**Restaurant food delivery robot**

**Why**
Restaurants can't fill waiting jobs. They want a self-driving robot that carries dishes from kitchen to table on several levels. Dealers install it and repair it on site with hand tools.

**What it must do**
- Carry 20 kg on each of four levels, loaded from either side. At least 140 mm clear above each level, none higher than 1,050 mm.
- Serving trays come off without tools for washing; fixed surfaces wipe clean.
- Drive at 1 m/s and climb 5° ramps fully loaded. Stop from full speed within 0.5 m.
- Run 11 hours on a charge, driving half the time with 20 kg aboard.
- Find its way without markers, and see objects on the floor from 150 mm ahead.
- Take orders on a touch screen that standing staff can read. Guests see and hear it coming.
- Have a latching stop button. Staff can push the robot aside with the power off.

**Limits**
- Passes a 550 mm aisle and turns on the spot in a 750 mm circle.
- No taller than 1,350 mm; at most 75 kg empty, so that two people can lift it over a step.
- Takes 300 N from someone leaning on its top, and a 100 N push on the screen.
- A drink spilled on any level must not reach the electronics.

**What it must fit**
- Our charging dock: two contacts, centred 96 and 123 mm above the floor, 29.2 V and 5 A; infrared beacon at 203 mm. The robot arrives at 0.1 m/s, and the contacts give 5 mm.
- Battery transport rules (UN 38.3).

**Business**
- 1,000 robots a year.
- Factory cost below US$2,500.
- A dealer changes the battery, or reaches boards and fuses, without dismantling the body.

**Design reasoning**

**1. What a ramp asks of the tyres**
I expect the robot to weigh 62 kg, and it carries 80 kg. I size the drive for 144 kg. On 5° the slope pulls with 144 × 9.81 × sin 5° = 123 N, and rolling at 2% adds 28 N. With two driven tyres, each must pull 76 N uphill and brake 47 N downhill.

**2. Driven wheels in the middle, casters at the corners**
Driven wheels near one end would need no springs. But with the axle 200 mm off centre, the far corners swing at a radius of 489 mm, a 977 mm circle. So the axle lies at mid-length, with two casters ahead and two behind.

Six rigid wheels fail at the foot of a ramp. With caster contacts 175 and 231 mm from the axle, the middle wheels would hang 175 × 231 / 406 × tan 5° = 8.7 mm in the air. So the body stands on its casters, and each driven wheel trails on a sprung arm with 10 mm of travel each way.

The loaded casters share about 1,050 N. If only two diagonal ones touch, each bears 525 N with the load in the middle, against a rating of 60 kg. Loads 40 mm nearer to one use up those 589 N, so it needs stronger casters.

**3. How hard to press the tyres down**
More spring load gives more grip but takes weight off the casters, which keep the robot upright. I settle on 170 N a tyre, or 340 N of the empty robot's 608 N. The spring gives 74 N, which the arm's lever (146/78) turns into 139 N; wheel and arm add the rest.

The pivot is 56 mm high and 78 mm ahead of the axle, so pulling adds 56/78 = 0.72 of the pull to the tyre's load, and braking takes as much off. At a friction of 0.4 a tyre can pull 95 N and brake 53 N, enough for the ramp. At the ramp's foot the load falls by 6 N/mm to 118 N. That still pulls 66 N, where half the slope asks for 45 N.

**4. Gearless hub motors**
A worm gear would hold the robot on a ramp, but nobody could push it aside. A hub motor can be pushed, and needs no gearbox.
- **Torque:** 76 N × 0.085 m = 6.5 N m, against 7 rated. Starting uphill at 0.5 m/s² takes 9.5 N m, against 18 peak.
- **Speed:** 675°/s on a 170 mm tyre is 1 m/s.
- **Shaft:** with an arm on its buffer, a wheel may take half the loaded weight, 697 N. At 38 mm from the clamp that bends the C45 shaft with 64 MPa.
- **Bearings:** two sealed 6003 sit either side of the tyre's middle. The outer one then takes 697 × 22 / 32 = 479 N, against 3,250 N static.

**5. An arch for the trays**
A single mast with cantilevered trays would carry 3 × 196 N × 0.23 m = 135 N m at its foot, all the time. An arch with a column at each end leaves both sides open, and each tray rests on four brackets. With the load in the middle, a bracket takes 50 N and sees about 20 MPa.

The trays are sealed boxes of drawn aluminium round a foam core, each held by four captive hand screws. The fourth level is the steel deck. It sees 196 × 410 / 4 / 551 = 36 MPa between its screws, and yields at 235.

**6. Thin steel skins**
The cost aim decides the body. Large plastic shells would need moulds paid for by only 1,000 robots a year, so the body is laser-cut, folded and welded steel. Skins are 1.21 mm on the tower and 1.52 mm on the base. At 3 mm they would add about 13 kg and use up the mass limit. Plate of 4.76 mm is kept for places where loads enter, such as the floor, rim and arm cheeks.

**7. Keeping drinks out**
The deck is the lid over the electronics, so its seams lie on foam. The column liners stand in silicone channels. All leads to the head and the stop button rise through one pipe, welded into the front sill, which stands 20 mm above it and is plugged round the leads.

**8. Eyes, face and lights**
- A lidar hangs in a slot round the nose. A V-shaped wall behind it leaves 270° of view.
- Two depth cameras sit under the screen. The steeper one looks down to 84.5° from 1,112 mm, and meets the floor 118 mm ahead of the nose.
- The 7 inch screen leans 45°, for someone standing.
- Light strips and a speaker announce the robot. The light recesses are 565 mm long, and their ABS housings grow about 0.7 mm more than steel at each end over 30 K. They sit on foam tape with 1.2 mm of end play.

**9. Battery, stop and dock**
Eleven hours at a mean of 52 W is 572 Wh. A 640 Wh lithium iron phosphate pack gives 576 Wh at 90% discharge and weighs 5.8 kg; lead would weigh about 18 kg. I buy it complete, with its protection board, so that its supplier certifies transport.

The stop button stands in the middle of the roof, in reach from every side. On the rear panel it would sit 172 mm above the floor, and nobody ahead of the robot could reach it. The switch is 36 mm deep and the roof 29 mm inside, so a 12 mm base lifts it. The base is screwed to both roof ribs, which bear a hand that leans on the button, and bedded in silicone against spills.

One contact of the stop button makes the driver brake. The other drops the motor relay 1.1 s later, after the 0.83 s that a level stop takes. The screen stays on.

**Making**
- Skins, liners, ribs and plates: laser and brake. Tenons and slots locate many of them for welding.
- Ledges (9,000 a year) and tray brackets (12,000): progressive dies. The brackets' wall screw holes lie 1.5 mm from the bend, so they are pierced after it.
- Trays: drawn. Both arch corners: one press form.
- Hub shells and covers: die-cast aluminium, with the shell's magnet, bearing and encoder seats turned in one chucking.
- Arms: milled from 25 mm 6061, and the stop button's base from 12 mm. Plastic housings: moulded, the screen's with 1.5° draft on its outside.
- Bought: motor sets, bearings, tyres, casters, battery, driver, computer, lidar, cameras, display, switches, seals.

**Assembly and service**
1. Weld the floor and ream the arm pivots in line, then weld on the wheel guards, which cover them.
2. Pin the arms, clamp the motors in from below, fit the casters.
3. Lower the fitted base shell over the chassis; add driver, power board and computer from above.
4. Slide the battery in at the nose and plug it in behind its door.
5. Bolt on the tower, plug in the head and the stop button, then fit liners, deck and trays.

Motor cables run through the hollow shafts and loop up to the driver, so that the arms can swing. For service, the deck lifts out after four screws. Battery door and cage have two screws each, reached from under the nose.

**Check against the brief**
- Four levels of 20 kg: met by calculation for loads in the middle; a heavy pot in a tray's corner is to be tested. One bracket may then take 4 × 50 = 200 N. At 1.9 mm it would see 200 MPa, and DC01 can yield at 140, so the brackets are 3.04 mm thick, which brings it to 78 MPa. Least clear height 163 mm, at the hand screws; top rim at 953 mm. Both sides open.
- Trays off without tools: met; the deck is wiped in place, and whether its seams and screw sockets come clean is to be tested.
- 1 m/s: met, at 675°/s. 5° ramp: grip is enough at a friction of 0.4 or more, but the 8% of torque in hand are gone if rolling takes 3%, which is to be measured.
- Stopping: 0.42 m on level floor, to be tested, as it needs all the grip at a friction of 0.6. At 0.4 it is **missed**, with 144 / 2 / (2 × 53 + 28) = 0.54 m: the springs must press with about 190 N a tyre. **Missed** downhill: (2 × 71 − 95) / 144 = 0.33 m/s², or 1.5 m at best. Down ramps the controller keeps to 0.15 m/s, which at a friction of 0.4 takes 144 × 0.15² / 2 / (2 × 53 − 95) = 0.15 m. That is to be tested, as the 11 N left over hang on my 2% for rolling.
- 11 hours: to be tested without holding brakes, as 576 − 572 leaves 4 Wh. **Missed** with them, or once the pack has lost 1%: both need a larger battery.
- Navigation without markers: to be tested. Floor seen from 118 mm, against 150: met if camera and bends err by under 1.6° together, which is to be measured.
- Screen legibility, lights and sound: to be tested.
- Aisle: met, 404 mm with casters swung out, and 480 mm with the feet it still needs. Turning circle: met, 660 mm.
- Height 1,216 mm and mass 62 kg: met, with 13 kg left for brakes, battery, feet and casters.
- Latching stop button: met. Pushing aside: to be tested; I estimate 120 N, loaded, at 0.25 m/s.
- Leaning on the top: a roof rib that takes it all sees 28 MPa, at the nuts for the stop button's base; the whole arch is to be tested, as is the push on the screen. Sideways, its 100 N is **missed**: the empty robot tips at 72 N. Lengthwise it is too, at 608 × 175 / 1,178 = 90 N: the feet must also stand 194 mm or more ahead of and behind the axle.
- Spills: to be tested.
- Dock positions: met. Arrival isn't shown: stopping within 5 mm takes 0.1² / 2 / 0.005 = 1 m/s², twice what the controller keeps to, so docking needs its own setting. Charging at 5 A is to be tested. UN 38.3: the supplier's certificate is needed.
- Service access: met; four more screws free the upper shelf, which covers the power board.
- Cost: not costed; it must be, against US$2,500, before release. Folded skins, shared press form and gearless drive serve it.

Weak spots:
- Without a holding brake, a stopped robot creeps down a ramp, at an estimated 0.25 m/s loaded. Spring-applied brakes with a hand release must stop and hold both driven wheels once the motor relay drops, as on a ramp they still roll then.
- The base is open underneath, so it must not be hosed.
- Empty, it tips at a sideways push of at most 62 × 9.81 × 138 / 1,158 = 72 N at roof height, and leans on its sprung wheels before that. Wider casters won't do: for 100 N at the screen's 1,178 mm, with 28 mm of trail and 64 mm of reach, they would swing out to 2 × (100 × 1,178 / 608 + 28 + 64) = 572 mm. Fixed feet under a wider skirt, just off the floor and 240 mm from the middle, must hold it up to 608 × 240 / 1,178 = 124 N; the lean before they touch, and a leaning guest, are to be tested.

**It can still tip and roll away**
Brakes, a larger battery, feet, and stronger casters and arm springs are not in the model that follows yet, and all hold up its release. Their weight has to go through the ramp and stopping sums first. Brakes and battery also need room: only 10 mm lies between hub and arm cheek, and the present battery fills its bay. The feet must clear a ramp's crest, which comes up to 8.7 mm nearer at mid-length, and still touch before the robot leans far.

design.py (build123d, millimetres) builds the pieces and their assembly, and ends with product, the parts list, where each made piece names the folder of its shop programs. Its other words: bodies: what moves as one, the first standing still; joins: how the copies of a body hold; joints: a tree, each at 0 in the pose drawn; stops: copies that meet at the end of a range; rolls: how it runs on the floor; springs: their two ends; cables: drawn only; order: each copy with the way it comes from, and how far; show: about six seconds of the product at work; along: threaded on before the wire is fixed; carries: the load of its use; yearly: how many are made in a year; spec: the ratings, loads, sizes and flows of such a product; drives: what moves each axis; tools: tool points with their payload. Part 1 of 4:

FILE: design.py
"""Restaurant delivery robot: two hub motors on sprung arms, four casters, three trays in a steel arch.

The robot faces -y, +x is its left, and the origin lies on the floor midway between the drive wheels.
"""

import math

from build123d import *


# Sheet gauges
SKIN, SHELL, FRAME, SHELF, PLATE, HEAVY = 1.21, 1.52, 1.9, 2.28, 3.04, 4.76
FLOOR = FOOT = CHEEK_T = RIM_T = HEAVY
FIT_UP = 0.1  # between pieces that are welded edge to face
TENON_L, PILOT_D = 12, 5  # tabs and holes that locate welded pieces
CLEAR = {2: 2.4, 3: 3.4, 4: 4.5, 5: 5.5, 6: 6.6}  # clearance holes by thread
WIDE = {3: 4, 4: 5, 6: 7}  # those that meet a weldment
PITCH = {2: 0.4, 3: 0.5, 4: 0.7, 5: 0.8, 6: 1, 12: 1.75}
CLINCH_HOLE = {3: 4.2, 4: 5.4, 5: 6.4, 6: 8.7}
STANDOFF_HOLE = {3: 4.2, 4: 7.1, 6: 8.7}
TAPPING_D, TAPPING_PILOT, BOSS_D = 2.9, 2.3, 6.4
DRAFT, ROOT_R = 1.5, 0.7  # of mouldings
SIDES = (1, -1)

# Base shell
HALF_W, HALF_L = 180, 270
NOSE_X, SIDE_Y = HALF_W - 46, HALF_L - 24
CORNER_R = 6
SKIRT_Z, RIM_Z = 97, 350
SLOT_Z0, SLOT_Z1, SLOT_END = 199, 248, -28
SLOT_NOSE, SLOT_HOLLOW_R, SLOT_TENONS_AT = (44, -166), 55, (40, 150)
INNER = SHELL + FIT_UP
PANEL_W = 2 * (NOSE_X - 0.8)
DOOR_PLAY = 0.5  # the lower nose is the battery's door
RIM_WINDOW, STANDOFF_H = (276, 436, 30), 25
DECK_Z = RIM_Z - RIM_T + STANDOFF_H
DECK_TOP = DECK_Z + PLATE
DECK_INSET, DECK_PLAY, DECK_SCREW_PITCH, SINK_D = 1, 0.7, (310, 410), 9  # the deck lifts out between two sills
SEAL, SEAL_GAP, SEAL_Y, SEAL_RAIL_W = (343, 8, 5), 3.4, 232.5, 14.5  # foam under each seam, squeezed by a third
BAND_H, BAND_T, BAND_INSET = 19.6, 3, 0.3
BAND_SEAL_INSET, BAND_SEAL_W, BAND_SEAL_T = 0.8, 6, 1  # foam between the band and the deck, squeezed by a third
CARRIER_INSET, TAPE_T, TAPE_W = 7, 1.5, 8
BAND_FEED_Y, BAND_FEED_D = 70, 8  # where the band's lead and its JST PH plug pass the carrier
LEDGE_L, LEDGE_H, LEDGE_W, LEDGE_HOLE = 70, 18, 26, 14
LEDGE_X, LEDGE_YS = 80, (-152, 136)
POST_W, POST_D, POST_YS, POST_Z = 40, 13, (8, 208), 186  # base uprights, which end above the wheels

# Rear panel, as seen from behind: across, height above the floor
HATCH_W, HATCH_H, HATCH_Z = 200, 86, 292
HATCH_SCREWS = (94, 74)  # pitch across and up
RAIL_W, RAIL_H, RAIL_HOLE = 214, 20, 5
VENT, VENT_PITCH, VENT_COUNT, VENT_Z = (8, 2.5), (10.2, 5), (18, 5), 272
TAB_W, TAB_Z = 127, 58
BEACON_AT, BEACON_D = (0, 203), 19
SONAR_AT = ((-15.5, 162), (15.5, 162))
SOCKET_AT, SOCKET_W, SOCKET_THREAD = (79, 179), 13, 11
BUTTON_AT, PANEL_THREAD = (112, 180), 19
DOCK_Z, DOCK_PITCH, DOCK_T = 109.5, 27, 3
DOCK, DOCK_STUDS, DOCK_STUD_L, DOCK_ROOM = (72, 50), (58, DOCK_PITCH), 16, (80, 24)  # its steel backing bears a docking bump
CONTACT_L, CONTACT_W, CONTACT_T, CONTACT_SCREWS, CONTACT_THREAD, CONTACT_CHAMFER = 40, 9, 6.5, 24, 4, 1

# Floor plate and casters
FLOOR_Z = 100
FLOOR_TOP = FLOOR_Z + FLOOR
GUARD_X0, GUARD_X1, GUARD_Y, GUARD_Z = 55, 169, 93, 43
GUARD_TOP = 186  # the guard rises through the floor plate and houses the tyre
CASTER_X, CASTER_Y, TRAIL, CASTER_R, CASTER_W = 138, 203, 28, 36, 24
CASTER_HEAD_R, CASTER_HEAD_Z, CASTER_AXLE = 28, 94, 8
STEM_L, WELD_NUT_HOLE, WELD_NUT_H = 15, 14.8, 10  # the stems screw from below into weld nuts DIN 929 M12

# Hub motor, along its axle from the tyre's middle outward
WHEEL_X, WHEEL_R, TYRE_W = 141, 85, 46
HUB_D, HUB_FACE, HUB_WALL, CAST_R, LEAD_IN = 128, 19, 3, 1.2, 0.5
FLANGE_D, FLANGE_Z, FLANGE_T, HUB_PCD, HUB_SCREWS = 146, -19, 6, 135, 6
ROTOR_D, ROTOR_BORE, ROTOR_Z0, ROTOR_Z1 = 120, 104, -13, 12
SPIGOT_D = ROTOR_D - 0.06
BEARING_BORE, BEARING_D, BEARING_W, BEARING_BOSS = 17, 35, 10, 43  # 6003-2RS
OUTER_BEARING_Z, INNER_BEARING_Z, WAVE_GAP = 5, -27, 1
COLLAR_Z = INNER_BEARING_Z + BEARING_W + WAVE_GAP
COVER_T, COVER_LIP, SPIGOT_H = 3, 2, 3
SHAFT_END, SHAFT_FLATS, SHAFT_BORE, SHAFT_BORE_END, SHAFT_CHAMFER, COLLAR_D = -63, 15, 9, -7, 0.5, 22
STATOR_SEAT, STATOR_FLAT, STATOR_Z, STATOR_WEB, STATOR_PORT = 20, 9, -6, (-3, 1), 25
ENCODER_RING, ENCODER_HEAD, ENCODER_T = (54, 41), (58, 28), 3  # outside and bore; each sits on a pilot against a shoulder, 1 apart
RING_SEAT, HEAD_PILOT, PILOT_CHAMFER = ENCODER_RING[1] - 0.04, ENCODER_HEAD[1] - 0.04, 0.3
LEAD_HOLE, LEAD_Z = 8, (COLLAR_Z + STATOR_Z) / 2
PRESS = 0.01  # on the stator's seat
BEARING_SEAT, JOURNAL_D = BEARING_D - 0.02, BEARING_BORE - 0.02  # the turning outer rings are tight; the inner ones slide against a wave washer

# The body stands on its four casters. Each drive wheel trails on an arm, whose spring presses the tyre down with 170 N (6 N a mm).
# With 144 kg on 5 degrees each tyre must pull 76 N or brake 47 N. At a friction of 0.6 it grips 180 N and 71 N; at 0.4, 95 N and 53 N.
# The controller keeps to 0.5 m/s2 and, down ramps, to 0.15 m/s, and the stop ramp to 1.2 m/s2; on level floor the casters stay down to 1.9 m/s2, empty or with the rated load.
# Suspension
ARM_T, ARM_X = 25, WHEEL_X + SHAFT_END + 12.5
PIVOT_Y, PIVOT_Z, PIN_D, EYE_R = -78, 56, 12, 12  # low, so that pull and braking change the tyre's load little
BUSH_D, BUSH_L, BUSH_FLANGE_D, BUSH_FLANGE, BUSH_CHAMFER = 14, 12, 20, 1, 0.3
SWING = 7.5  # degrees each way: 10 mm at the tyre, where the foot or crest of a 5 degree ramp takes 8.7
ARM_KNEE, ARM_BACK, ARM_ARCH, ARM_R = (-45, 93), (-31, 43), (32, 38), 8  # knee: y and z; back: y from and to; arch: half width above and below
TAIL_Y, TAIL_Z, TAIL_T = 82, 70, 10
CLAMP_L, CLAMP_H, CLAMP_GAP, CLAMP_SCREWS, CLAMP_THREAD, JAW_W = 52, 20, 1, 34, 12, BEARING_BORE + 0.1
BUFFER_D, BUFFER_H, BUFFER_HOLE, DROOP_BUFFER, BUMP_Y = 20, 6, 8, (64, -8), 12
DROOP_Y, DROOP_W, DROOP_SCREWS, DROOP_THREAD = -11, 28, 14, 10.5
SPRING_Y, SPRING_D, SPRING_WIRE, SPRING_COILS, SPRING_FREE = 68, 24, 2.2, 13.5, 108  # 1.7 N/mm, and 74 N as it stands
GUIDE_D, GUIDE_TIP, GUIDE_FLANGE, GUIDE_LAND, GUIDE_H = 19, 15, 3, 4, 16
SPRING_BRACKET_YS, SPRING_TENON_YS = (3, 80), (18, 64)
ARM_SLOT_YS, CABLE_SLOT = (-52, 85), (52, 4, 54)  # openings in the floor plate; the cable's: x, and y from and to
END_PLAY = 0.8  # of the arm between its welded cheeks, and of its pin, before the powder coat
CHEEK_GAP = ARM_T + 2 * BUSH_FLANGE + END_PLAY
INNER_CHEEK_X, OUTER_CHEEK_X = [ARM_X + s * (CHEEK_GAP + CHEEK_T) / 2 for s in (-1, 1)]
HOUSING_X = OUTER_CHEEK_X + CHEEK_T / 2
CHEEK_YS, CHEEK_END, INNER_TENON_YS, OUTER_TENON_Y, SHAFT_ARCH_R = (PIVOT_Y - EYE_R, ARM_SLOT_YS[0]), 120, (-82, -64), 106, 24
PIN_HEAD_D, PIN_HEAD_T, PIN_PLAY, PIN_CHAMFER, CLIP_GROOVE, CLIP = 17, 3, 0.06, 0.8, (10, 1.3), (20, 1.2)
PIN_GRIP = CHEEK_GAP + 2 * CHEEK_T + END_PLAY
PIN_L = PIN_GRIP + 4.5
SIN_SWING, COS_SWING = math.sin(math.radians(SWING)), math.cos(math.radians(SWING))
# At the ends of the swing, the droop plate on the arm's back meets the rear rim of one buffer, and the back itself that of the other.
ARM_TOP = PIVOT_Z + (FLOOR_TOP + BUFFER_H - PIVOT_Z) * COS_SWING + (DROOP_BUFFER[1] + BUFFER_D / 2 - PIVOT_Y) * SIN_SWING
SPRING_BRACKET_Z = PIVOT_Z + (ARM_TOP - PIVOT_Z + (BUMP_Y + BUFFER_D / 2 - PIVOT_Y) * SIN_SWING) / COS_SWING + BUFFER_H
SPRING_Z = TAIL_Z + GUIDE_FLANGE
SPRING_L = SPRING_BRACKET_Z - GUIDE_FLANGE - SPRING_Z

# Battery, electronics and lidar
BATTERY, BATTERY_Y, PAD_T, PAD_SQUEEZE = (244, 146, 84), -168, 6, 2
CAGE_W, CAGE_TONGUE, CAGE_FOOT, CAGE_SCREWS = 64, 70, 22, (40, 87)
CATCH_Y = BATTERY_Y + BATTERY[1] / 2 + 1 + CAGE_FOOT + FIT_UP  # where the battery's stop meets the cage's rear foot
CATCH, CATCH_T, CATCH_REACH, CATCH_LEAD, CATCH_PILOTS = (100, 32), 2.66, 20, (6, 12), 82
KEEPER_REACH, KEEPER_LIP, KEEPER_ANGLE = 9, 9, 20
TERMINAL, TERMINAL_X, TERMINAL_Z, TERMINAL_DROPS = (30, 16, 38), 75, 176, (12, 29)  # the block with the battery's sockets, just behind its door
BATTERY_TIE = (-170, 164)  # on the left wall, where the battery's leads pass: y and z
RACK_Y, SPACERS, SPACER_LOW, SPACER_HIGH, STUD_LOW, STUD_HIGH = 42, (80, 184), 90, 55, 6, 8
LOWER_SHELF, UPPER_SHELF = (190, 204), (116, 204)
LOWER_SHELF_Z = FLOOR_TOP + SPACER_LOW
UPPER_SHELF_Z = LOWER_SHELF_Z + SHELF + SPACER_HIGH
CASE_L, CASE_BODY_L, CASE_FLANGE, CASE_SCREWS = 150, 122, 3, (70, 138)
DRIVER_W, DRIVER_H, COMPUTER_W, COMPUTER_H = 97, 31, 110, 45
BOARD, BOARD_T, BOARD_HOLES, BOARD_STANDOFF = (180, 140), 1.6, (170, 65), 10
BOARD_Z = LOWER_SHELF_Z + BOARD_STANDOFF
SOCKETS = {  # the power board's plugs, from its middle
    "battery": (68, -58), "motors": (-68, -58), "gauge": (83, -42), "head": (83, -26), "lights": (83, -12), "lidar": (83, 13), "band": (83, 27),
    "stop": (83, 48), "driver": (-83, -22), "computer": (-83, 13), "serial": (-83, 30), "button": (-83, 50),
    "charge": (-62, 63), "dock": (-40, 63), "sonar right": (20, 63), "beacon": (40, 63), "sonar left": (60, 63),
}
MOUTHS = {  # of the bought units' sockets
    "XT60": (16, 8.5), "RJ45": (12, 8.5), "USB-A": (12.5, 5), "USB-C": (8.4, 2.6), "DE-9": (17, 8.5), "Mini-Fit 12": (9.6, 26),
    "VH 2": (8, 6), "XH 5": (13, 4.5), "PH 4": (8, 4), "PH 2": (4.5, 4),
}
MOUTH_DEPTH, XT60_PITCH = 8, 7.2
DRIVER_PORT_Z, PORT_Z, LIDAR_PORT_Z = FLOOR_TOP + 17, UPPER_SHELF_Z + 20, 268
LIDAR_Y, LIDAR_D, LIDAR_H, LIDAR_Z, LIDAR_SCREWS = -212, 56, 32, 252, (24, 20)
LIDAR_BRACKET_W, LIDAR_STUDS = 36, 102
TIE_BASE, TIE_LOOP, TIE_ZS, TIE_X = 3.5, (15, 6.2), (660, 1000), 43

# Tower: its section, and the centres about which it turns into the roof
TOWER_X, FACET_X = 157, 90
ARCH_Y, ARCH_Z = 190, 1084
LINER_R, EDGE_R, FACE_R = 43.5, 56.5, 74.5
LINER_Y, FACE_Y = ARCH_Y + LINER_R, ARCH_Y + FACE_R
TOWER_H = ARCH_Z - DECK_TOP
FACET_ANGLE = math.degrees(math.atan2(FACE_R - EDGE_R, TOWER_X - FACET_X))
SKIN_R, CORNER_EDGE_R = 1.3, 2.5
LINER_PLAY, LINER_LAP = 0.6, 4
LINER_W = 2 * (TOWER_X - SKIN - LINER_PLAY)
WEB_X, WEB_IN, WEB_OUT = 58, 18, 44  # the uprights' Z section
RIB_TAIL, RIB_REACH = 2, 24  # by which a corner rib runs on straight, downward and along the roof
PLUG_D, PLUG_X, PLUG_PITCH, PLUG_COUNT, TENON_PLAY = 6, WEB_X + 24, 70, 5, 0.5  # the roof liner's welds, which are ground flush
UPRIGHT_Z0, UPRIGHT_Z1 = DECK_TOP + FOOT, ARCH_Z - RIB_TAIL
MOUNT_X, LINER_SCREW_ZS = 74, (410, 1050)
LINER_PORT_D, LINER_PORT_PITCH, LINER_PORT_Z = 4, 10, 1045  # two small holes high in the front liner
FOOT_L, FOOT_W, FOOT_X, FOOT_Y, BOLT_X = 86, 23, 60, 247.2, 46
HARNESS_Y, LANE_Y, PIPE_D, PIPE_WALL, PIPE_H, GROMMET_L, GROMMET_SQUEEZE = -248.5, -245, 22, 1.5, 20, 12, 0.7  # the harness leaves the base above any spill
HARNESS = {"supply": (2.8, 4.7, 4), "data": (0, -5, 5), "upper camera": (5.2, -0.5, 3.5), "lower camera": (-5.2, -0.5, 3.5), "lights": (-2.8, 4.7, 3), "stop": (0, 0.5, 3)}  # x, y and d
LINER_FOOT, LINER_SEAL_H, LINER_SEAL_WALL, LINER_SEAL_SQUEEZE = 1.2, 4.5, 0.6, 0.3  # each liner stands in a rubber channel
THROAT_W, THROAT_Z, THROAT_V = 97, 1077, 16  # opening behind the neck
STOP_THREAD, STOP_BASE, STOP_FACE, STOP_POCKET, STOP_SCREWS, STOP_HOLE = 22, (116, 56, 12), 3, 40, (98, 34), 36  # the stop button's base spans the roof ribs

# Lights, badge and speaker
RECESS_Z, RECESS_U, RECESS_HALF, RECESS_SLANT, RECESS_END = 726, 18.5, 255, 30, 66
RECESS_DEPTH, RECESS_SLOPE, STRIP_W, STRIP_T, STRIP_END, HOUSING_WALL = 8, 3, 10, 2, 62, 1.6
RECESS_MOUTH = RECESS_HALF + (RECESS_END - RECESS_U) * math.tan(math.radians(RECESS_SLANT))
HOUSING_LAP, HOUSING_TAPE_T, HOUSING_PLAY = 5, 0.8, 1.2  # a housing grows more than the cover: it sits on foam tape, with play at each end
HOUSING_SEAT, HOUSING_HALF = SKIN + HOUSING_TAPE_T, RECESS_MOUTH - HOUSING_PLAY
BADGE_Z, BADGE_D, BADGE_H, BADGE_RING, BADGE_WALL, LENS_D, LENS_T = 980, 62, 5, (32, 39), 1.5, 44, 2
BADGE_BOARD, BADGE_STANDOFFS, BADGE_GAP, FEED_Z, FEED_X = (64, 64), 54, 8, 958, -12
FEED_HOLE, FEED_BORE = 11, 7.6  # a strip's JST PH plug passes the grommet and the housing
GRILLE_Z, GRILLE_HOLE, GRILLE_RINGS, GRILLE_STEP = 868, 2, 5, 5
SPEAKER_D, SPEAKER_STUDS, SPEAKER_FLANGE, STUD_FOOT = 57, 68, 2.5, 1

# Head: the screen's frame has its origin on the arch's centre, v up the screen and w out of it
SCREEN_TILT, SCREEN, SCREEN_V, SCREEN_W, SCREEN_R = 45, (204, 110, 30), 6, 127, 5
SCREEN_WALL, BACK_RECESS, GLASS, LCD = 2.5, 3, (194, 102.5, 1.8), (164, 97, 5)
BEZEL_SCREWS, BRACKET_SCREWS, INTERFACE_SCREWS, HEAD_PORT = (180, 80), (60, 34), (104, 56), (54, 18)
HEAD_SOCKETS = {"RJ45": (15, 16), "VH 2": (-18, 11), "PH 2": (-4, 10)}  # under the interface board: across, and height
INTERFACE_BOSS, ANTENNA_X, BEZEL_LEDGE, WELL_D, WELL_H = 7.8, 76, -4.5, 6.8, 15
BACK_RIB_T, BACK_RIB_H = 1.5, 11
GLASS_TAPE = (12, 2, 0.8)  # a closed frame: its width at the ends and at the sides, and its thickness
NECK_W, NECK_R, NECK_CHIN, NECK_LEAN, NECK_FACE = 106, 2.5, (-277, 1072), 20, 48
NECK_WINDOW, NECK_WINDOW_AT, WINDOW_T = (82, 34), 25, 2
NECK_REAR_V, NECK_SCREW_VS, NECK_SCREW_W = 38, (-12, 18), 87
TONGUE_W, TONGUE_DEPTH, TONGUE_KNEE, TONGUE_BEND, NECK_PLAY = 92, 28, 35, 42, 0.2
# The cameras look 62 and 20 degrees down, and see the floor from 120 mm ahead of the nose
CAMERA, CAMERA_SCREWS, CAMERA_FROM_KNEE, CAMERA_PORT = (60, 17, 11), 46, 15, (14, 8)  # the port passes a USB-C plug

# Trays
TRAY, TRAY_R, TRAY_ROOT_R, TRAY_Z, TRAY_PITCH, MAT_T = (335, 465, 15), 20, 2.5, 558, 190, 2
TRAY_ZS = [TRAY_Z + k * TRAY_PITCH for k in range(3)]
TRAY_RIM_W, TRAY_SKIRT, MAT_INSET = 7, 12, 11.5
GLUE_GAP, PAN_H, CORE_T = 0.5, 10.5, 10  # pan and top are bonded all round with polyurethane into a sealed box
PAN_INSET = SKIN + GLUE_GAP
BLIND_NUT_H, BLIND_NUT_THREAD = 8, 5.5  # the trays' nuts are closed, and let no water in
CORE_INSET = PAN_INSET + SKIN + TRAY_ROOT_R + 0.3
MAT_DEPTH = TRAY[2] - 2 * SKIN - CORE_T
BRACKET_X, BRACKET_W, BRACKET_REACH, BRACKET_DROP, BRACKET_R = 88, 40, 28, 11, 4
WALL_SCREWS, WALL_SCREW_DROP, HAND_SCREW_Y = 18, 7.2, 216
RETAINER_HOLE, RETAINER_H, KNOB_D, KNOB_H, HAND_SCREW_L = 7.9, 4.5, 13, 4, 11  # captive hand screws


# ---------------------------------------------------------------- sections and frames


def shifted(points, by):
    """A polyline moved to its left, with mitred corners."""
    ways = [(Vector(b) - Vector(a)).normalized() for a, b in zip(points, points[1:])]
    lefts = [Vector(-w.Y, w.X) for w in ways]
    moved = [Vector(p) + (a + b) * (by / (1 + a.dot(b))) for p, a, b in zip(points, lefts[:1] + lefts, lefts + lefts[-1:])]
    return [(p.X, p.Y) for p in moved]


def strip(points, t, radius, plane=Plane.XY):
    """Section of a bent sheet: the points run along one face, and the metal lies to their left."""
    far = shifted(points, t)
    radii = radius if isinstance(radius, list) else [radius] * len(points)
    with BuildSketch(plane) as section:
        Polygon(*points, *far[::-1], align=None)
        for before, near, after, other, r in zip(points, points[1:], points[2:], far[1:], radii):
            left = (Vector(near) - Vector(before)).cross(Vector(after) - Vector(near)).Z > 0
            fillet(section.vertices().sort_by_distance(near)[0], r + t * left)
            fillet(section.vertices().sort_by_distance(other)[0], r + t * (not left))
    return section.sketch


def base_corners(inset):
    """The base's eight corners, anticlockwise from the nose's left end."""
    half = [(NOSE_X, -HALF_L), (HALF_W, -SIDE_Y), (HALF_W, SIDE_Y), (NOSE_X, HALF_L)]
    ring = half + [(-x, -y) for x, y in half]
    return shifted(ring[-1:] + ring + ring[:1], inset)[1:-1]


def base_outline(inset):
    with BuildSketch() as outline:
        Polygon(*base_corners(inset), align=None)
        by_x = outline.vertices().group_by(Axis.X)
        fillet(by_x[0] + by_x[-1], CORNER_R + SHELL - inset)
    return outline.sketch


def tower_section(plane, radius=SKIN_R):
    """The arch's outer skin, with the arch's centre at the origin and the face toward -y."""
    half = [(FACET_X, -FACE_R), (TOWER_X, -EDGE_R), (TOWER_X, -LINER_R)]
    return strip([(-x, y) for x, y in half[::-1]] + half, SKIN, radius, plane)


def z_section(plane):
    """An upright or rib, from the middle of its web: +y is the liner's side, and its flange there points to +x."""
    half = (FACE_R - LINER_R) / 2 - SKIN
    return strip([(-WEB_IN, -half), (FRAME / 2, -half), (FRAME / 2, half - FRAME), (WEB_OUT, half - FRAME)], FRAME, FRAME, plane)


def recess_line(inset, end):
    """The border of a light recess on its facet, set in by inset and ending at end."""
    rise = math.tan(math.radians(RECESS_SLANT))
    u = RECESS_U + inset
    half = RECESS_HALF + inset * (rise - 1 / math.cos(math.radians(RECESS_SLANT)))
    return [(end, half + (end - u) * rise), (u, half), (u, -half), (end, -half - (end - u) * rise)]


def recess_face(inset, depth, end=90):
    with BuildSketch(Plane.XY.offset(-depth)) as face:
        Polygon(*recess_line(inset, end), align=None)
    return face.sketch


def strip_face(grow, depth):
    """The lit border of a recess, grown all round."""
    with BuildSketch(Plane.XY.offset(-depth)) as face:
        outer = recess_line(RECESS_SLOPE - grow, STRIP_END + grow)
        Polygon(*outer, *recess_line(RECESS_SLOPE + STRIP_W + grow, STRIP_END + grow)[::-1], align=None)
    return face.sketch


def grid(pitch, centre=(0, 0)):
    """The four corners of a rectangle."""
    return [(centre[0] + s * pitch[0] / 2, centre[1] + t * pitch[1] / 2) for t in SIDES for s in SIDES]


def level(builder, z):
    """The largest flat face at a height."""
    return builder.faces().filter_by(Plane.XY).filter_by_position(Axis.Z, z - 0.01, z + 0.01).sort_by(SortBy.AREA)[-1]


def on(at, way):
    """Places a fastener with its +z along way."""
    return Location(Plane(origin=at, z_dir=way))


def facing(at, way, across=(1, 0, 0)):
    """Places a socket with its +z along way, and its width along across."""
    return Location(Plane(origin=at, x_dir=across, z_dir=way))


UP, DOWN = (0, 0, 1), (0, 0, -1)
FORWARD, AFT, LEFT, RIGHT = (0, -1, 0), (0, 1, 0), (1, 0, 0), (-1, 0, 0)
LOW, HIGH = (Align.CENTER, Align.CENTER, Align.MIN), (Align.CENTER, Align.CENTER, Align.MAX)
ENDS = (Location(), Rot(0, 0, 180))  # front and rear
REAR = Location(Plane(origin=(0, HALF_L, 0), x_dir=(-1, 0, 0), z_dir=(0, 1, 0)))
FRONT = Location(Plane.XZ.offset(FACE_Y))
STOP = Pos(0, 0, ARCH_Z + FACE_R + STOP_BASE[2])  # the stop button's seat, on its base
ARCH = Pos(0, -ARCH_Y, ARCH_Z)
HEAD = ARCH * Rot(SCREEN_TILT, 0, 0)
GLASS_FACE = HEAD * Pos(0, SCREEN_V, SCREEN_W)
BACK_Z = BACK_RECESS - SCREEN[2]
CHIN = Pos(0, NECK_CHIN[0] + ARCH_Y, NECK_CHIN[1] - ARCH_Z) * Rot(90 + NECK_LEAN, 0, 0)  # the neck's face, from the arch's centre
KNEE = Rot(-SCREEN_TILT, 0, 0) * CHIN * Pos(0, TONGUE_KNEE, -TONGUE_DEPTH)  # the camera tongue's bend, in the screen's frame
CAMERA_SEATS = [KNEE * Rot(TONGUE_BEND, 0, 0) * Pos(0, CAMERA_FROM_KNEE, 0), KNEE * Pos(0, -CAMERA_FROM_KNEE, 0)]
FACETS = [Pos(0, 0, RECESS_Z) * Rot(0, 90 - 90 * s, 0) * Pos(FACET_X, -FACE_Y, 0) * Rot(0, 0, FACET_ANGLE) * Rot(90, 0, 0) for s in SIDES]
AXLES = [Location(Plane(origin=(s * WHEEL_X, 0, WHEEL_R), x_dir=(0, s, 0), z_dir=(s, 0, 0))) for s in SIDES]
CASTERS = [Pos(x, y, 0) * Rot(0, 0, 180 * (y > 0)) for x, y in grid((2 * CASTER_X, -2 * CASTER_Y))]
LEDGES = [
    *[Pos(s * (HALF_W - SHELL), y, FLOOR_TOP) * Rot(0, 0, 90 * s) for s in SIDES for y in LEDGE_YS],
    *[end * Pos(s * LEDGE_X, SHELL - HALF_L, FLOOR_TOP) for end in ENDS for s in SIDES],
]
DOOR_LEDGE = Pos(0, SHELL - HALF_L, SLOT_Z0 - SHELL - DOOR_PLAY) * Rot(0, 180, 0)  # bears the front edge of the slot's floor
UPRIGHT_Y = (LINER_Y + FACE_Y) / 2
WALL_HOLES = [(BRACKET_X + s * WALL_SCREWS / 2, z - WALL_SCREW_DROP) for z in TRAY_ZS for s in SIDES]  # of one upright: across and up
HAND_SCREWS = grid((2 * BRACKET_X, 2 * HAND_SCREW_Y))
FEET = [end * Pos(s * FOOT_X, -FOOT_Y, DECK_TOP) * Rot(0, 0, 90 - 90 * s) for end in ENDS for s in SIDES]
POSTS = [Pos(s * (HALF_W - SHELL), y, 0) * Rot(0, 0, 90 * s) for s in SIDES for y in POST_YS]
SLOT_ANGLE = math.degrees(math.atan2(SLOT_END - SLOT_NOSE[1], HALF_W - INNER - SLOT_NOSE[0]))
SLOT_TENONS = [Pos(s * SLOT_NOSE[0], SLOT_NOSE[1]) * Rot(0, 0, s * SLOT_ANGLE) * Pos(s * along, SHELL / 2) for s in SIDES for along in SLOT_TENONS_AT]
DROOP_BUFFERS = [(s * DROOP_BUFFER[0], DROOP_BUFFER[1]) for s in SIDES]
PLATE_SCREW_YS = [DROOP_Y + s * DROOP_SCREWS / 2 for s in SIDES]
ROOF_TENONS = grid((2 * WEB_X, 2 * ARCH_Y - RIB_REACH))
CATCH_HOLES = [(s * CATCH_PILOTS / 2, 2) for s in SIDES]
CAGE_HOLES = [(s * CAGE_SCREWS[0] / 2, BATTERY_Y - CAGE_SCREWS[1]) for s in SIDES]
TOWER_BOLTS = grid((2 * BOLT_X, 2 * FOOT_Y))
DECK_SCREWS = grid(DECK_SCREW_PITCH)
BOARD_SCREWS = [(s * BOARD_HOLES[0] / 2, k * BOARD_HOLES[1]) for s in (-1, 0, 1) for k in (-1, 0, 1)]
HATCH_HOLES = [(k * HATCH_SCREWS[0], s * HATCH_SCREWS[1] / 2) for s in SIDES for k in (-1, 0, 1)]
HUB_HOLES = [Rot(0, 0, 360 * k / HUB_SCREWS) * Pos(HUB_PCD / 2, 0, 0) for k in range(HUB_SCREWS)]
FRONT_PORT_Y = RACK_Y - CASE_BODY_L / 2
PORTS = {  # the bought units' sockets: plug and place
    "Battery": {name: (plug, facing((TERMINAL_X + TERMINAL[0] / 2, BATTERY_Y - (BATTERY[1] + TERMINAL[1]) / 2, TERMINAL_Z - drop), LEFT, UP))
                for name, plug, drop in zip(("battery", "gauge"), ("XT60", "PH 4"), TERMINAL_DROPS)},
    "Motor driver": {"motors": ("XT60", facing((-22, FRONT_PORT_Y, DRIVER_PORT_Z), FORWARD)), "driver": ("XH 5", facing((4, FRONT_PORT_Y, DRIVER_PORT_Z), FORWARD)),
                     **{hand: ("Mini-Fit 12", facing((s * 22, 0, FLOOR_TOP + DRIVER_H), UP)) for hand, s in (("left", 1), ("right", -1))}},
    "Computer": {**{name: (plug, facing((x, FRONT_PORT_Y, PORT_Z), FORWARD)) for name, plug, x in (
                     ("lidar", "RJ45", -37), ("head", "RJ45", 0), ("upper camera", "USB-A", 18), ("lower camera", "USB-A", -18))},
                 **{name: (plug, facing((-COMPUTER_W / 2, RACK_Y + SOCKETS[name][1], PORT_Z), RIGHT, AFT)) for name, plug in (("computer", "VH 2"), ("serial", "DE-9"))}},
    "Lidar": {name: (plug, facing((x, LIDAR_Y + LIDAR_D / 2, LIDAR_PORT_Z), AFT)) for name, plug, x in (("data", "RJ45", -7), ("supply", "PH 2", 8))},
}


# ---------------------------------------------------------------- chassis


def make_floor_plate():
    side, (cable_x, cable_y0, cable_y1) = ARM_X - CHEEK_GAP / 2, CABLE_SLOT
    with BuildPart() as plate:
        extrude(base_outline(SHELL + 1), FLOOR)
        with BuildSketch():
            with Locations((HOUSING_X, 0)):
                Rectangle(GUARD_X1 + FIT_UP - HOUSING_X, 2 * (GUARD_Y + FIT_UP), align=(Align.MIN, Align.CENTER))
            for x0, x1, y0, y1 in ((side, WHEEL_X, *ARM_SLOT_YS), (cable_x, ARM_X, cable_y0, cable_y1)):
                with Locations(((x0 + x1) / 2, (y0 + y1) / 2)):
                    RectangleRounded(x1 - x0, y1 - y0, 2)
            with Locations((HOUSING_X - CHEEK_T - FIT_UP, CHEEK_YS[0] - FIT_UP)):  # the outer cheek's leg goes down here
                Rectangle(2 * CHEEK_T, GUARD_Y, align=(Align.MIN, Align.MIN))
            with Locations([(CASTER_X, s * CASTER_Y) for s in SIDES]):
                Circle(WELD_NUT_HOLE / 2)
            with Locations(*[(INNER_CHEEK_X, y) for y in INNER_TENON_YS], (OUTER_CHEEK_X, OUTER_TENON_Y)):
                Rectangle(CHEEK_T + 2 * FIT_UP, TENON_L + 2 * FIT_UP)
            mirror(about=Plane.YZ)
            with Locations((0, HALF_L)):
                RectangleRounded(DOCK_ROOM[0], 2 * DOCK_ROOM[1], 4)
            with Locations([tuple((place * Pos(0, LEDGE_HOLE)).position)[:2] for place in LEDGES]):
                Circle(WIDE[6] / 2)
            with Locations(CAGE_HOLES):
                Circle(CLEAR[5] / 2)
            with Locations(DROOP_BUFFERS):
                Circle(BUFFER_HOLE / 2)
            with Locations([(x, CATCH_Y + y) for x, y in CATCH_HOLES]):
                Circle(PILOT_D / 2)
            with Locations(grid(SPACERS, (0, RACK_Y)) + grid(CASE_SCREWS, (0, RACK_Y))):
                Circle(4 / 2)
        extrude(amount=FLOOR, mode=Mode.SUBTRACT)
    return plate.part


def make_wheel_guard():
    """A skirt under the floor plate, and over it the tyre's housing, which the outer cheek closes."""
    skirt, housing, top, bend = GUARD_X1 - GUARD_X0, GUARD_X1 - HOUSING_X - FIT_UP, GUARD_TOP - GUARD_Z, 2 * SHELL
    with BuildPart() as guard:
        extrude(strip([(-skirt, -GUARD_Y), (0, -GUARD_Y), (0, GUARD_Y), (-skirt, GUARD_Y)], SHELL, SHELL), top - SHELL)
        with Locations((-housing, 0, FLOOR_Z - GUARD_Z)):
            Box(skirt, 2 * GUARD_Y, top, align=(Align.MAX, Align.CENTER, Align.MIN), mode=Mode.SUBTRACT)
        with Locations((0, 0, top - bend)):
            Box(2 * (bend + 1), 2 * GUARD_Y, bend, align=LOW, mode=Mode.SUBTRACT)  # bend relief
        extrude(strip([(0, top - 10), (0, top), (-housing, top)], SHELL, SHELL, Plane.XZ), GUARD_Y - bend, both=True)
        with Locations((-housing, 0, top)):
            Box(housing - bend - 1, 2 * (GUARD_Y - SHELL - FIT_UP), SHELL, align=(Align.MIN, Align.CENTER, Align.MAX))
    return guard.part


def on_eye(corner, side):
    """Where a straight edge from the corner runs into the eye round the pivot; side is 1 for the anticlockwise one of the two."""
    pivot = Vector(PIVOT_Y, PIVOT_Z)
    reach = Vector(corner) - pivot
    return tuple(pivot + (reach.normalized() * EYE_R).rotate(Axis.Z, side * math.degrees(math.acos(EYE_R / reach.length))))[:2]


def cheek_leg(top):
    """Hangs from the height top, and ends in the eye for the pivot pin; seen along x."""
    with BuildSketch() as leg:
        with BuildLine():
            knee = (CHEEK_YS[1], WHEEL_R)
            Polyline((CHEEK_YS[0], PIVOT_Z), (CHEEK_YS[0], top), (CHEEK_YS[1], top), knee, on_eye(knee, -1))
            ThreePointArc(on_eye(knee, -1), (PIVOT_Y, PIVOT_Z - EYE_R), (CHEEK_YS[0], PIVOT_Z))
        make_face()
        with Locations((PIVOT_Y, PIVOT_Z)):
            Circle(PIN_D / 2, mode=Mode.SUBTRACT)
    return leg.sketch


def make_inner_cheek():
    """Hangs under the floor plate on two tenons."""
    with BuildPart() as cheek:
        with BuildSketch(Plane.YZ):
            add(cheek_leg(FLOOR_Z))
            with Locations([(y, FLOOR_Z) for y in INNER_TENON_YS]):
                Rectangle(TENON_L, FLOOR - 1, align=(Align.CENTER, Align.MIN))
        extrude(amount=CHEEK_T / 2, both=True)
    return cheek.part


def make_outer_cheek():
    """Stands on the floor plate as the inner wall of the tyre's housing, and carries the spring bracket; its leg reaches down to the pivot."""
    with BuildPart() as cheek:
        with BuildSketch(Plane.YZ):
            Polygon((-GUARD_Y, FLOOR_TOP), (CHEEK_END, FLOOR_TOP), (CHEEK_END, ARM_TOP), (GUARD_Y, GUARD_TOP), (-GUARD_Y, GUARD_TOP), align=None)
            with Locations((0, WHEEL_R)):
                Circle(SHAFT_ARCH_R, mode=Mode.SUBTRACT)  # room for the motor's shaft to rise
            add(cheek_leg(FLOOR_TOP))
            with Locations((OUTER_TENON_Y, FLOOR_TOP)):
                Rectangle(TENON_L, FLOOR - 1, align=(Align.CENTER, Align.MAX))
            with Locations([(y, SPRING_BRACKET_Z + HEAVY / 2) for y in SPRING_TENON_YS]):
                Rectangle(TENON_L + 2 * FIT_UP, HEAVY + 2 * FIT_UP, mode=Mode.SUBTRACT)
        extrude(amount=CHEEK_T / 2, both=True)
    return cheek.part


def make_spring_bracket():
    """Bears the spring and the upper buffer; x = 0 lies over the arm, and the tenons point to +x."""
    y0, y1 = SPRING_BRACKET_YS
    with BuildPart() as bracket:
        with BuildSketch():
            with Locations((0, (y0 + y1) / 2)):
                Rectangle(CHEEK_GAP, y1 - y0)
            with Locations([(CHEEK_GAP / 2, y) for y in SPRING_TENON_YS]):
                Rectangle(CHEEK_T - 1, TENON_L, align=(Align.MIN, Align.CENTER))
            for y, d in ((BUMP_Y, BUFFER_HOLE), (SPRING_Y, CLEAR[6])):
                with Locations((0, y)):
                    Circle(d / 2, mode=Mode.SUBTRACT)
        extrude(amount=HEAVY / 2, both=True)
    return bracket.part


def arm_outline():
    """The swing arm seen along its pivot: y, and the height above the floor. It arches over the motor's shaft, and its tail carries the spring."""
    sole, belly = WHEEL_R + CLAMP_GAP / 2, TAIL_Z - TAIL_T
    under = [(-ARM_ARCH[1], belly), (-ARM_ARCH[0], sole), (ARM_ARCH[0], sole), (ARM_ARCH[1], belly)]
    over = [(ARM_BACK[1] + 4, TAIL_Z), (ARM_BACK[1], ARM_TOP), (ARM_BACK[0], ARM_TOP), ARM_KNEE]
    with BuildSketch() as outline:
        with BuildLine():
            edge = Polyline(on_eye(under[0], -1), *under, (TAIL_Y, belly), (TAIL_Y, TAIL_Z), *over, on_eye(over[-1], 1))
            ThreePointArc(edge @ 1, (PIVOT_Y - EYE_R, PIVOT_Z), edge @ 0)
        make_face()
        fillet([outline.vertices().sort_by_distance(corner)[0] for corner in under + over], ARM_R)
    return outline.sketch


def make_swing_arm():
    with BuildPart() as arm:
        extrude(Plane.YZ * arm_outline(), ARM_T / 2, both=True)
        with Locations((0, 0, WHEEL_R)):
            Box(ARM_T, JAW_W, SHAFT_FLATS, mode=Mode.SUBTRACT)  # the jaw for the shaft's flats
        with Locations(on((0, PIVOT_Y, PIVOT_Z), LEFT)):
            Hole(BUSH_D / 2)
        chamfer(arm.edges().filter_by(GeomType.CIRCLE).filter_by(lambda e: abs(e.radius - BUSH_D / 2) < 0.01), BUSH_CHAMFER)
        with Locations([(0, s * CLAMP_SCREWS / 2, WHEEL_R + CLAMP_GAP / 2) for s in SIDES]):
            Cylinder(6 / 2, CLAMP_THREAD + 2, align=LOW, mode=Mode.SUBTRACT)
            Cylinder(5 / 2, CLAMP_THREAD + 5, align=LOW, mode=Mode.SUBTRACT)
        with Locations([(0, y, ARM_TOP) for y in PLATE_SCREW_YS]):
            Hole(5 / 2, DROOP_THREAD)
            Hole(4.2 / 2, DROOP_THREAD + 2.5)
        with Locations((0, SPRING_Y, TAIL_Z)):
            Hole(CLEAR[6] / 2)
    return arm.part


def make_droop_plate():
    """Screwed on the arm's back, it reaches in over the lower buffer, so that a lifted robot keeps its wheels and springs."""
    with BuildPart() as plate:
        with BuildSketch():
            with Locations((ARM_T / 2, 0)):
                RectangleRounded(ARM_T / 2 + ARM_X - DROOP_BUFFER[0] + BUFFER_D / 2, DROOP_W, 3, align=(Align.MAX, Align.CENTER))
            with GridLocations(0, DROOP_SCREWS, 1, 2):
                Circle(CLEAR[5] / 2, mode=Mode.SUBTRACT)
        extrude(amount=PLATE)
    return plate.part


def make_spring_guide():
    """Seats one end of a spring; its nose tapers, as the arm's end tilts."""
    return turned([(6 / 2, 0), (SPRING_D / 2, 0), (SPRING_D / 2, GUIDE_FLANGE), (GUIDE_D / 2, GUIDE_FLANGE), (GUIDE_D / 2, GUIDE_FLANGE + GUIDE_LAND),
                   (GUIDE_TIP / 2, GUIDE_H), (6 / 2, GUIDE_H)])


def make_arm_spring():
    return ring(SPRING_D, SPRING_D - 2 * SPRING_WIRE, SPRING_L)


def make_shaft_clamp():
    with BuildPart() as clamp:
        with Locations((0, 0, -CLAMP_GAP / 2)):
            Box(ARM_T, CLAMP_L, CLAMP_H, align=HIGH)
        Box(ARM_T, JAW_W, SHAFT_FLATS, mode=Mode.SUBTRACT)
        with GridLocations(0, CLAMP_SCREWS, 1, 2):
            Hole(CLEAR[6] / 2)
    return clamp.part


def make_pivot_pin():
    with BuildPart() as pin:
        Cylinder(PIN_HEAD_D / 2, PIN_HEAD_T, align=HIGH)
        Cylinder((PIN_D - PIN_PLAY) / 2, PIN_L, align=LOW)
        chamfer(pin.edges().filter_by(GeomType.CIRCLE).sort_by(Axis.Z)[-1], PIN_CHAMFER)
        with BuildSketch(Plane.XY.offset(PIN_GRIP)):
            Circle(PIN_D)
            Circle(CLIP_GROOVE[0] / 2, mode=Mode.SUBTRACT)  # for an E-clip DIN 6799 10
        extrude(amount=CLIP_GROOVE[1], mode=Mode.SUBTRACT)
    return pin.part


def ring(d, bore, height):
    with BuildPart() as part:
        Cylinder(d / 2, height, align=LOW)
        Hole(bore / 2)
    return part.part


def make_flanged_bush():
    with BuildPart() as bush:
        Cylinder(BUSH_FLANGE_D / 2, BUSH_FLANGE, align=LOW)
        Cylinder(BUSH_D / 2, BUSH_L - BUSH_FLANGE, align=HIGH)
        Hole((PIN_D + 0.02) / 2)
    return bush.part


def make_buffer():
    with BuildPart() as buffer:
        Cylinder(BUFFER_D / 2, BUFFER_H, align=LOW)
        Cylinder(BUFFER_HOLE / 2 + 0.2, FLOOR, align=HIGH)
    return buffer.part


# ---------------------------------------------------------------- hub motor


def turned(profile):
    """A round piece from its half section: corners as (radius, height), and then a fillet's radius or, negative, a chamfer."""
    with BuildPart() as part:
        with BuildSketch(Plane.XZ) as section:
            Polygon(*[corner[:2] for corner in profile], align=None)
            for r, z, size in [corner for corner in profile if any(corner[2:])]:
                (fillet if size > 0 else chamfer)(section.vertices().sort_by_distance((r, z))[0], abs(size))
        revolve(axis=Axis.Z)
    return part.part


def make_motor_shaft():
    tip = OUTER_BEARING_Z + BEARING_W
    with BuildPart() as shaft:
        for d, z0, z1 in ((JOURNAL_D, SHAFT_END, tip), (COLLAR_D, COLLAR_Z, STATOR_Z), (STATOR_SEAT + PRESS, STATOR_Z, OUTER_BEARING_Z)):
            with Locations((0, 0, z0)):
                Cylinder(d / 2, z1 - z0, align=LOW)
        rims = shaft.edges().filter_by(GeomType.CIRCLE).sort_by(Axis.Z)
        chamfer([rims[0], rims[-1]], SHAFT_CHAMFER)
        with Locations([(0, s * (SHAFT_FLATS / 2 + 5), SHAFT_END) for s in SIDES]):
            Box(COLLAR_D, 10, ARM_T, align=LOW, mode=Mode.SUBTRACT)
        with Locations((0, STATOR_FLAT + 5, STATOR_Z)):
            Box(COLLAR_D, 10, OUTER_BEARING_Z - STATOR_Z, align=LOW, mode=Mode.SUBTRACT)
        with Locations((0, 0, SHAFT_END)):
            Cylinder(SHAFT_BORE / 2, SHAFT_BORE_END - SHAFT_END, align=LOW, mode=Mode.SUBTRACT)
        with BuildSketch(Plane.XZ):  # the motor cable's way out of the bore
            with Locations((0, LEAD_Z)):
                Circle(LEAD_HOLE / 2)
        extrude(amount=-COLLAR_D, mode=Mode.SUBTRACT)
    return shaft.part


def hub_shell_profile(stock=0.0):
    """Half section of the hub shell; with stock, as cast."""
    inside, flange, boss = HUB_FACE - HUB_WALL, FLANGE_Z + FLANGE_T, OUTER_BEARING_Z
    seat, lean, lead = boss + BEARING_W, stock * 1.6, 0 if stock else -LEAD_IN
    pilot = [(RING_SEAT / 2 + stock, boss)] if stock else [(RING_SEAT / 2, boss, -PILOT_CHAMFER), (RING_SEAT / 2, boss + ENCODER_T)]  # for the encoder's ring
    return [(0, HUB_FACE), (0, inside), (BEARING_D / 2 - 3.2, inside, 0.6), (BEARING_D / 2 - 3, seat - stock),
            (BEARING_SEAT / 2 - stock - lean / 2, seat - stock, lean), (BEARING_SEAT / 2 - stock, boss, lead), *pilot,
            (BEARING_BOSS / 2 + 0.2, boss + ENCODER_T), (BEARING_BOSS / 2 + 0.6, inside, CAST_R), (ROTOR_D / 2 - 2.3, inside, CAST_R), (ROTOR_D / 2 - 2, ROTOR_Z1 - stock),
            (ROTOR_D / 2 - stock - lean, ROTOR_Z1 - stock, 1.2 * stock), (ROTOR_D / 2 - stock, FLANGE_Z - stock, lead),
            (FLANGE_D / 2 + 1.4 * stock, FLANGE_Z - stock), (FLANGE_D / 2 + stock, flange + stock),
            (HUB_D / 2 + stock + lean, flange + stock, lean), (HUB_D / 2 + stock, HUB_FACE)]


def make_hub_shell():
    with BuildPart() as shell:
        add(turned(hub_shell_profile()))
        with Locations(HUB_HOLES):
            Hole(4 / 2)
    return shell.part


def hub_cover_profile(stock=0.0):
    """Half section of the hub cover; with stock, as cast."""
    outside, lip, mouth = FLANGE_Z - COVER_T, INNER_BEARING_Z - COVER_LIP, INNER_BEARING_Z + BEARING_W
    spigot, lean, lead = SPIGOT_D / 2, stock * 0.8, 0 if stock else -LEAD_IN
    return [(12, lip), (BEARING_BOSS / 2, lip), (BEARING_BOSS / 2 + 0.3, outside, CAST_R), (FLANGE_D / 2 + stock, outside),
            (FLANGE_D / 2 + 1.3 * stock, FLANGE_Z + stock), (spigot + stock + lean / 2, FLANGE_Z + stock, 1.2 * stock),
            (spigot + stock, FLANGE_Z + SPIGOT_H, lead), (spigot - 2.5, FLANGE_Z + SPIGOT_H), (spigot - 2.8, FLANGE_Z, CAST_R),
            (BEARING_BOSS / 2 + 0.3, FLANGE_Z, CAST_R), (BEARING_BOSS / 2, mouth), (BEARING_SEAT / 2 - stock, mouth, lead),
            (BEARING_SEAT / 2 - stock - lean, INNER_BEARING_Z + stock, 2 * lean), (12.2, INNER_BEARING_Z + stock)]


def make_hub_cover():
    with BuildPart() as cover:
        add(turned(hub_cover_profile()))
        with Locations(HUB_HOLES):
            Hole(CLEAR[4] / 2)
    return cover.part

def make_stator():
    with BuildPart() as stator:
        add(turned([(0, STATOR_Z), (16, STATOR_Z), (16, -3), (32, -3), (33, -15), (48, -15), (49, -12), (ROTOR_BORE / 2 - 0.5, -12),
                    (ROTOR_BORE / 2 - 0.5, 11), (49, 11), (48, 14), (33, 14), (32, 1), (HEAD_PILOT / 2, 1), (HEAD_PILOT / 2, 4, -PILOT_CHAMFER), (11, 4),
                    (11, OUTER_BEARING_Z - 0.1), (0, OUTER_BEARING_Z - 0.1)]))  # the bearing's inner ring keeps its hub on the seat
        with BuildSketch():
            Circle(STATOR_SEAT / 2)
            with Locations((0, STATOR_FLAT + 5)):
                Rectangle(STATOR_SEAT, 10, mode=Mode.SUBTRACT)
        extrude(amount=10, both=True, mode=Mode.SUBTRACT)
        with BuildSketch():
            with PolarLocations(ROTOR_BORE / 2 - 2, 27):
                Rectangle(5, 2.5)  # slots between the teeth
        extrude(amount=12, both=True, mode=Mode.SUBTRACT)
        with Locations((-1.1, STATOR_PORT)):
            Hole(2)  # for the encoder's lead
    return stator.part


def make_tyre():
    half, rebate = TYRE_W / 2, FLANGE_Z + FLANGE_T
    with BuildPart() as tyre:
        with BuildSketch(Plane.XZ) as section:
            Polygon((FLANGE_D / 2 + 0.5, -half), (WHEEL_R, -half), (WHEEL_R, half), (HUB_D / 2 + 4, half), (HUB_D / 2, HUB_FACE),
                    (HUB_D / 2, rebate), (FLANGE_D / 2 + 0.5, rebate), align=None)
            fillet(section.vertices().group_by(Axis.X)[-1], 6)
        revolve(axis=Axis.Z)
    return tyre.part


# ---------------------------------------------------------------- casters


def make_caster_stem():
    with BuildPart() as stem:
        with Locations((0, 0, CASTER_HEAD_Z)):
            Cylinder(22, 1.5, align=LOW)
            Cylinder(10, 12, align=HIGH)
        with BuildSketch(Plane.XY.offset(CASTER_HEAD_Z)):
            RegularPolygon(22 / 2, 6, major_radius=False)
        extrude(amount=FLOOR_Z - CASTER_HEAD_Z)
        with Locations((0, 0, FLOOR_Z)):
            Cylinder(12 / 2, STEM_L, align=LOW)
    return stem.part


def make_caster_nut():
    with BuildPart() as part:
        add(nut(12, 19, WELD_NUT_H))
        Cylinder(WELD_NUT_HOLE / 2 - 0.1, 1.2, align=HIGH)
        Hole(12 / 2)
    return part.part


def make_caster_fork():
    half = CASTER_W / 2
    with BuildPart() as fork:
        with Locations((0, 0, CASTER_HEAD_Z - 0.1)):
            Cylinder(CASTER_HEAD_R, 70, align=HIGH)
        with BuildSketch(Plane.YZ):  # the hood sweeps down from the front to the axle
            with BuildLine():
                ThreePointArc((-CASTER_HEAD_R - 1, 72), (-4, 58), (TRAIL - 10, 23))
                Polyline((TRAIL - 10, 23), (-CASTER_HEAD_R - 1, 23), (-CASTER_HEAD_R - 1, 72))
            make_face()
        extrude(amount=CASTER_HEAD_R, both=True, mode=Mode.SUBTRACT)
        with Locations((0, TRAIL - 3, CASTER_R - 11)):
            Box(CASTER_W + 16, 26, 60, align=LOW)
        with Locations(on((0, TRAIL, CASTER_R), (1, 0, 0))):
            Cylinder(CASTER_R + 4, CASTER_W + 3, mode=Mode.SUBTRACT)
            Cylinder(CASTER_AXLE / 2, CASTER_W + 30)
        with BuildSketch([Plane.YZ.offset(half + 8), Plane.YZ.offset(-half - 13)]):
            with Locations((TRAIL, CASTER_R)):
                RegularPolygon(6, 6, major_radius=False)
        extrude(amount=5)
        with Locations((0, 0, CASTER_HEAD_Z)):
            Hole(10.05, 12.1)
    return fork.part


def make_caster_wheel():
    with BuildPart() as wheel:
        Cylinder(CASTER_R, CASTER_W)
        fillet(wheel.edges().filter_by(GeomType.CIRCLE), 10)
        Cylinder(7, CASTER_W + 2.6)
        Hole(CASTER_AXLE / 2 + 0.04)
    return wheel.part


# ---------------------------------------------------------------- base shell


def side_shell(side):
    with BuildPart() as shell:
        extrude(strip(base_corners(0)[:4], SHELL, CORNER_R), RIM_Z - SKIRT_Z)
        with Locations((0, SLOT_END, SLOT_Z0 - SKIRT_Z)):
            Box(HALF_W + 1, HALF_L, SLOT_Z1 - SLOT_Z0, align=(Align.MIN, Align.MAX, Align.MIN), mode=Mode.SUBTRACT)
        if side < 0:
            mirror(about=Plane.YZ, mode=Mode.REPLACE)
    return shell.part


def make_left_shell():
    return side_shell(1)


def make_right_shell():
    return side_shell(-1)


def make_nose_panel():
    with BuildPart() as panel:
        Box(PANEL_W, RIM_Z - SLOT_Z1, SHELL, align=(Align.CENTER, Align.MIN, Align.MAX))
    return panel.part


def make_battery_door():
    with BuildPart() as door:
        with BuildSketch():
            RectangleRounded(PANEL_W - 2 * DOOR_PLAY, SLOT_Z0 - SKIRT_Z, 1, align=(Align.CENTER, Align.MIN))
        extrude(amount=-SHELL)
    return door.part


def make_rear_panel():
    with BuildPart() as panel:
        with BuildSketch() as blank:
            with Locations((0, SKIRT_Z)):
                Rectangle(PANEL_W, RIM_Z - SKIRT_Z, align=(Align.CENTER, Align.MIN))
            with Locations((0, TAB_Z)):
                RectangleRounded(TAB_W, RIM_Z - SKIRT_Z, 2, align=(Align.CENTER, Align.MIN))
            with Locations((0, HATCH_Z)):
                RectangleRounded(HATCH_W + 1, HATCH_H + 1, 3.5, mode=Mode.SUBTRACT)
            for at, d in ((BEACON_AT, BEACON_D + 0.4), ((0, DOCK_Z), CLEAR[3]),
                          (SOCKET_AT, SOCKET_THREAD + 0.3), *[(at, PANEL_THREAD + 0.4) for at in (BUTTON_AT, *SONAR_AT)]):
                with Locations(at):
                    Circle(d / 2, mode=Mode.SUBTRACT)
            with Locations([(0, DOCK_Z + s * DOCK_PITCH / 2) for s in SIDES]):
                SlotOverall(CONTACT_L + 5.5, CONTACT_W + 5.5, mode=Mode.SUBTRACT)
        extrude(blank.sketch, -SHELL)
    return panel.part


def make_hatch():
    with BuildPart() as hatch:
        with BuildSketch():
            RectangleRounded(HATCH_W, HATCH_H, 3)
            with Locations(HATCH_HOLES):
                Circle(WIDE[3] / 2, mode=Mode.SUBTRACT)
            with Locations((0, VENT_Z - HATCH_Z)):
                with GridLocations(*VENT_PITCH, *VENT_COUNT):
                    SlotOverall(*VENT, mode=Mode.SUBTRACT)
        extrude(amount=-SHELL)
    return hatch.part


def make_hatch_rail():
    with BuildPart() as rail:
        with BuildSketch():
            with Locations((0, RAIL_H / 2 - RAIL_HOLE)):
                RectangleRounded(RAIL_W, RAIL_H, 2)
            with GridLocations(HATCH_SCREWS[0], 0, 3, 1):
                Circle(CLINCH_HOLE[3] / 2, mode=Mode.SUBTRACT)
        extrude(amount=-FRAME)
    return rail.part


def make_slot_floor():
    with BuildPart() as plate:
        with BuildSketch():
            add(base_outline(INNER))
            edge = [(SLOT_NOSE[0] + 16, SLOT_NOSE[1] + 28), (HALF_W, SLOT_END + 10), (HALF_W, HALF_L)]
            Polygon(*edge, *[(-x, y) for x, y in edge[::-1]], align=None, mode=Mode.SUBTRACT)
            with Locations(SLOT_TENONS):
                Rectangle(TENON_L + 2 * FIT_UP, SHELL + 2 * FIT_UP, mode=Mode.SUBTRACT)
        extrude(amount=SHELL)
    return plate.part


def make_slot_ceiling():
    with BuildPart() as plate:
        add(make_slot_floor())
        with Locations((0, LIDAR_Y)):
            Hole(52 / 2)
            with GridLocations(LIDAR_STUDS, 0, 2, 1):
                Hole(4 / 2)
    return plate.part


def make_slot_wall():
    """The V behind the lidar, which leaves it 270 degrees of view."""
    x, y = SLOT_NOSE
    with BuildPart() as wall:
        line = [(INNER - HALF_W, SLOT_END), (-x, y), (0, y + x), (x, y), (HALF_W - INNER, SLOT_END)]
        extrude(strip(line, SHELL, [2, SLOT_HOLLOW_R, 2]), SLOT_Z1 - SLOT_Z0)
        with Locations([Pos(0, 0, -SHELL) * tenon for tenon in SLOT_TENONS]):
            Box(TENON_L, SHELL, SLOT_Z1 - SLOT_Z0 + 2 * SHELL, align=LOW)
    return wall.part


def make_rim():
    with BuildPart() as rim:
        with BuildSketch():
            add(base_outline(INNER))
            RectangleRounded(*RIM_WINDOW, mode=Mode.SUBTRACT)
            with Locations((0, HARNESS_Y)):
                Circle(PIPE_D / 2, mode=Mode.SUBTRACT)  # wider than the bore of the standpipe above it
            with Locations(DECK_SCREWS):
                Circle(STANDOFF_HOLE[4] / 2, mode=Mode.SUBTRACT)
            with Locations(TOWER_BOLTS):
                Circle(STANDOFF_HOLE[6] / 2, mode=Mode.SUBTRACT)
            with Locations(POSTS):
                Rectangle(TENON_L + 2 * FIT_UP, 2 * (FRAME + FIT_UP), mode=Mode.SUBTRACT)
        extrude(amount=RIM_T)
    return rim.part


def make_ledge():
    with BuildPart() as ledge:
        extrude(strip([(0, LEDGE_H), (0, 0), (LEDGE_W, 0)], FRAME, FRAME, Plane.YZ), LEDGE_L / 2, both=True)
        with Locations((0, LEDGE_HOLE)):
            Hole(CLINCH_HOLE[6] / 2)
    return ledge.part


def make_base_upright():
    """Stiffens a side wall; the rim lies on its shoulders, and is located by its tenon."""
    half = POST_W / 2
    with BuildPart() as post:
        extrude(strip([(-half, POST_D), (-half, 0), (half, 0), (half, POST_D)], FRAME, FRAME), RIM_Z - RIM_T - POST_Z)
        Box(TENON_L, FRAME, RIM_Z - POST_Z - 1, align=(Align.CENTER, Align.MIN, Align.MIN))
    return post.part


def make_band_carrier():
    """Half of the upstand that bears the deck's edge and the band's LED tape."""
    corners = base_corners(CARRIER_INSET)
    start = (corners[-1][0] + 1, corners[-1][1])
    with BuildPart() as carrier:
        extrude(strip([start, *corners[:4]], SKIN, SKIN_R), DECK_Z - RIM_Z)
        with Locations(on((HALF_W - CARRIER_INSET, BAND_FEED_Y, BAND_H / 2), (1, 0, 0))):
            Hole(BAND_FEED_D / 2, SKIN)
    return carrier.part
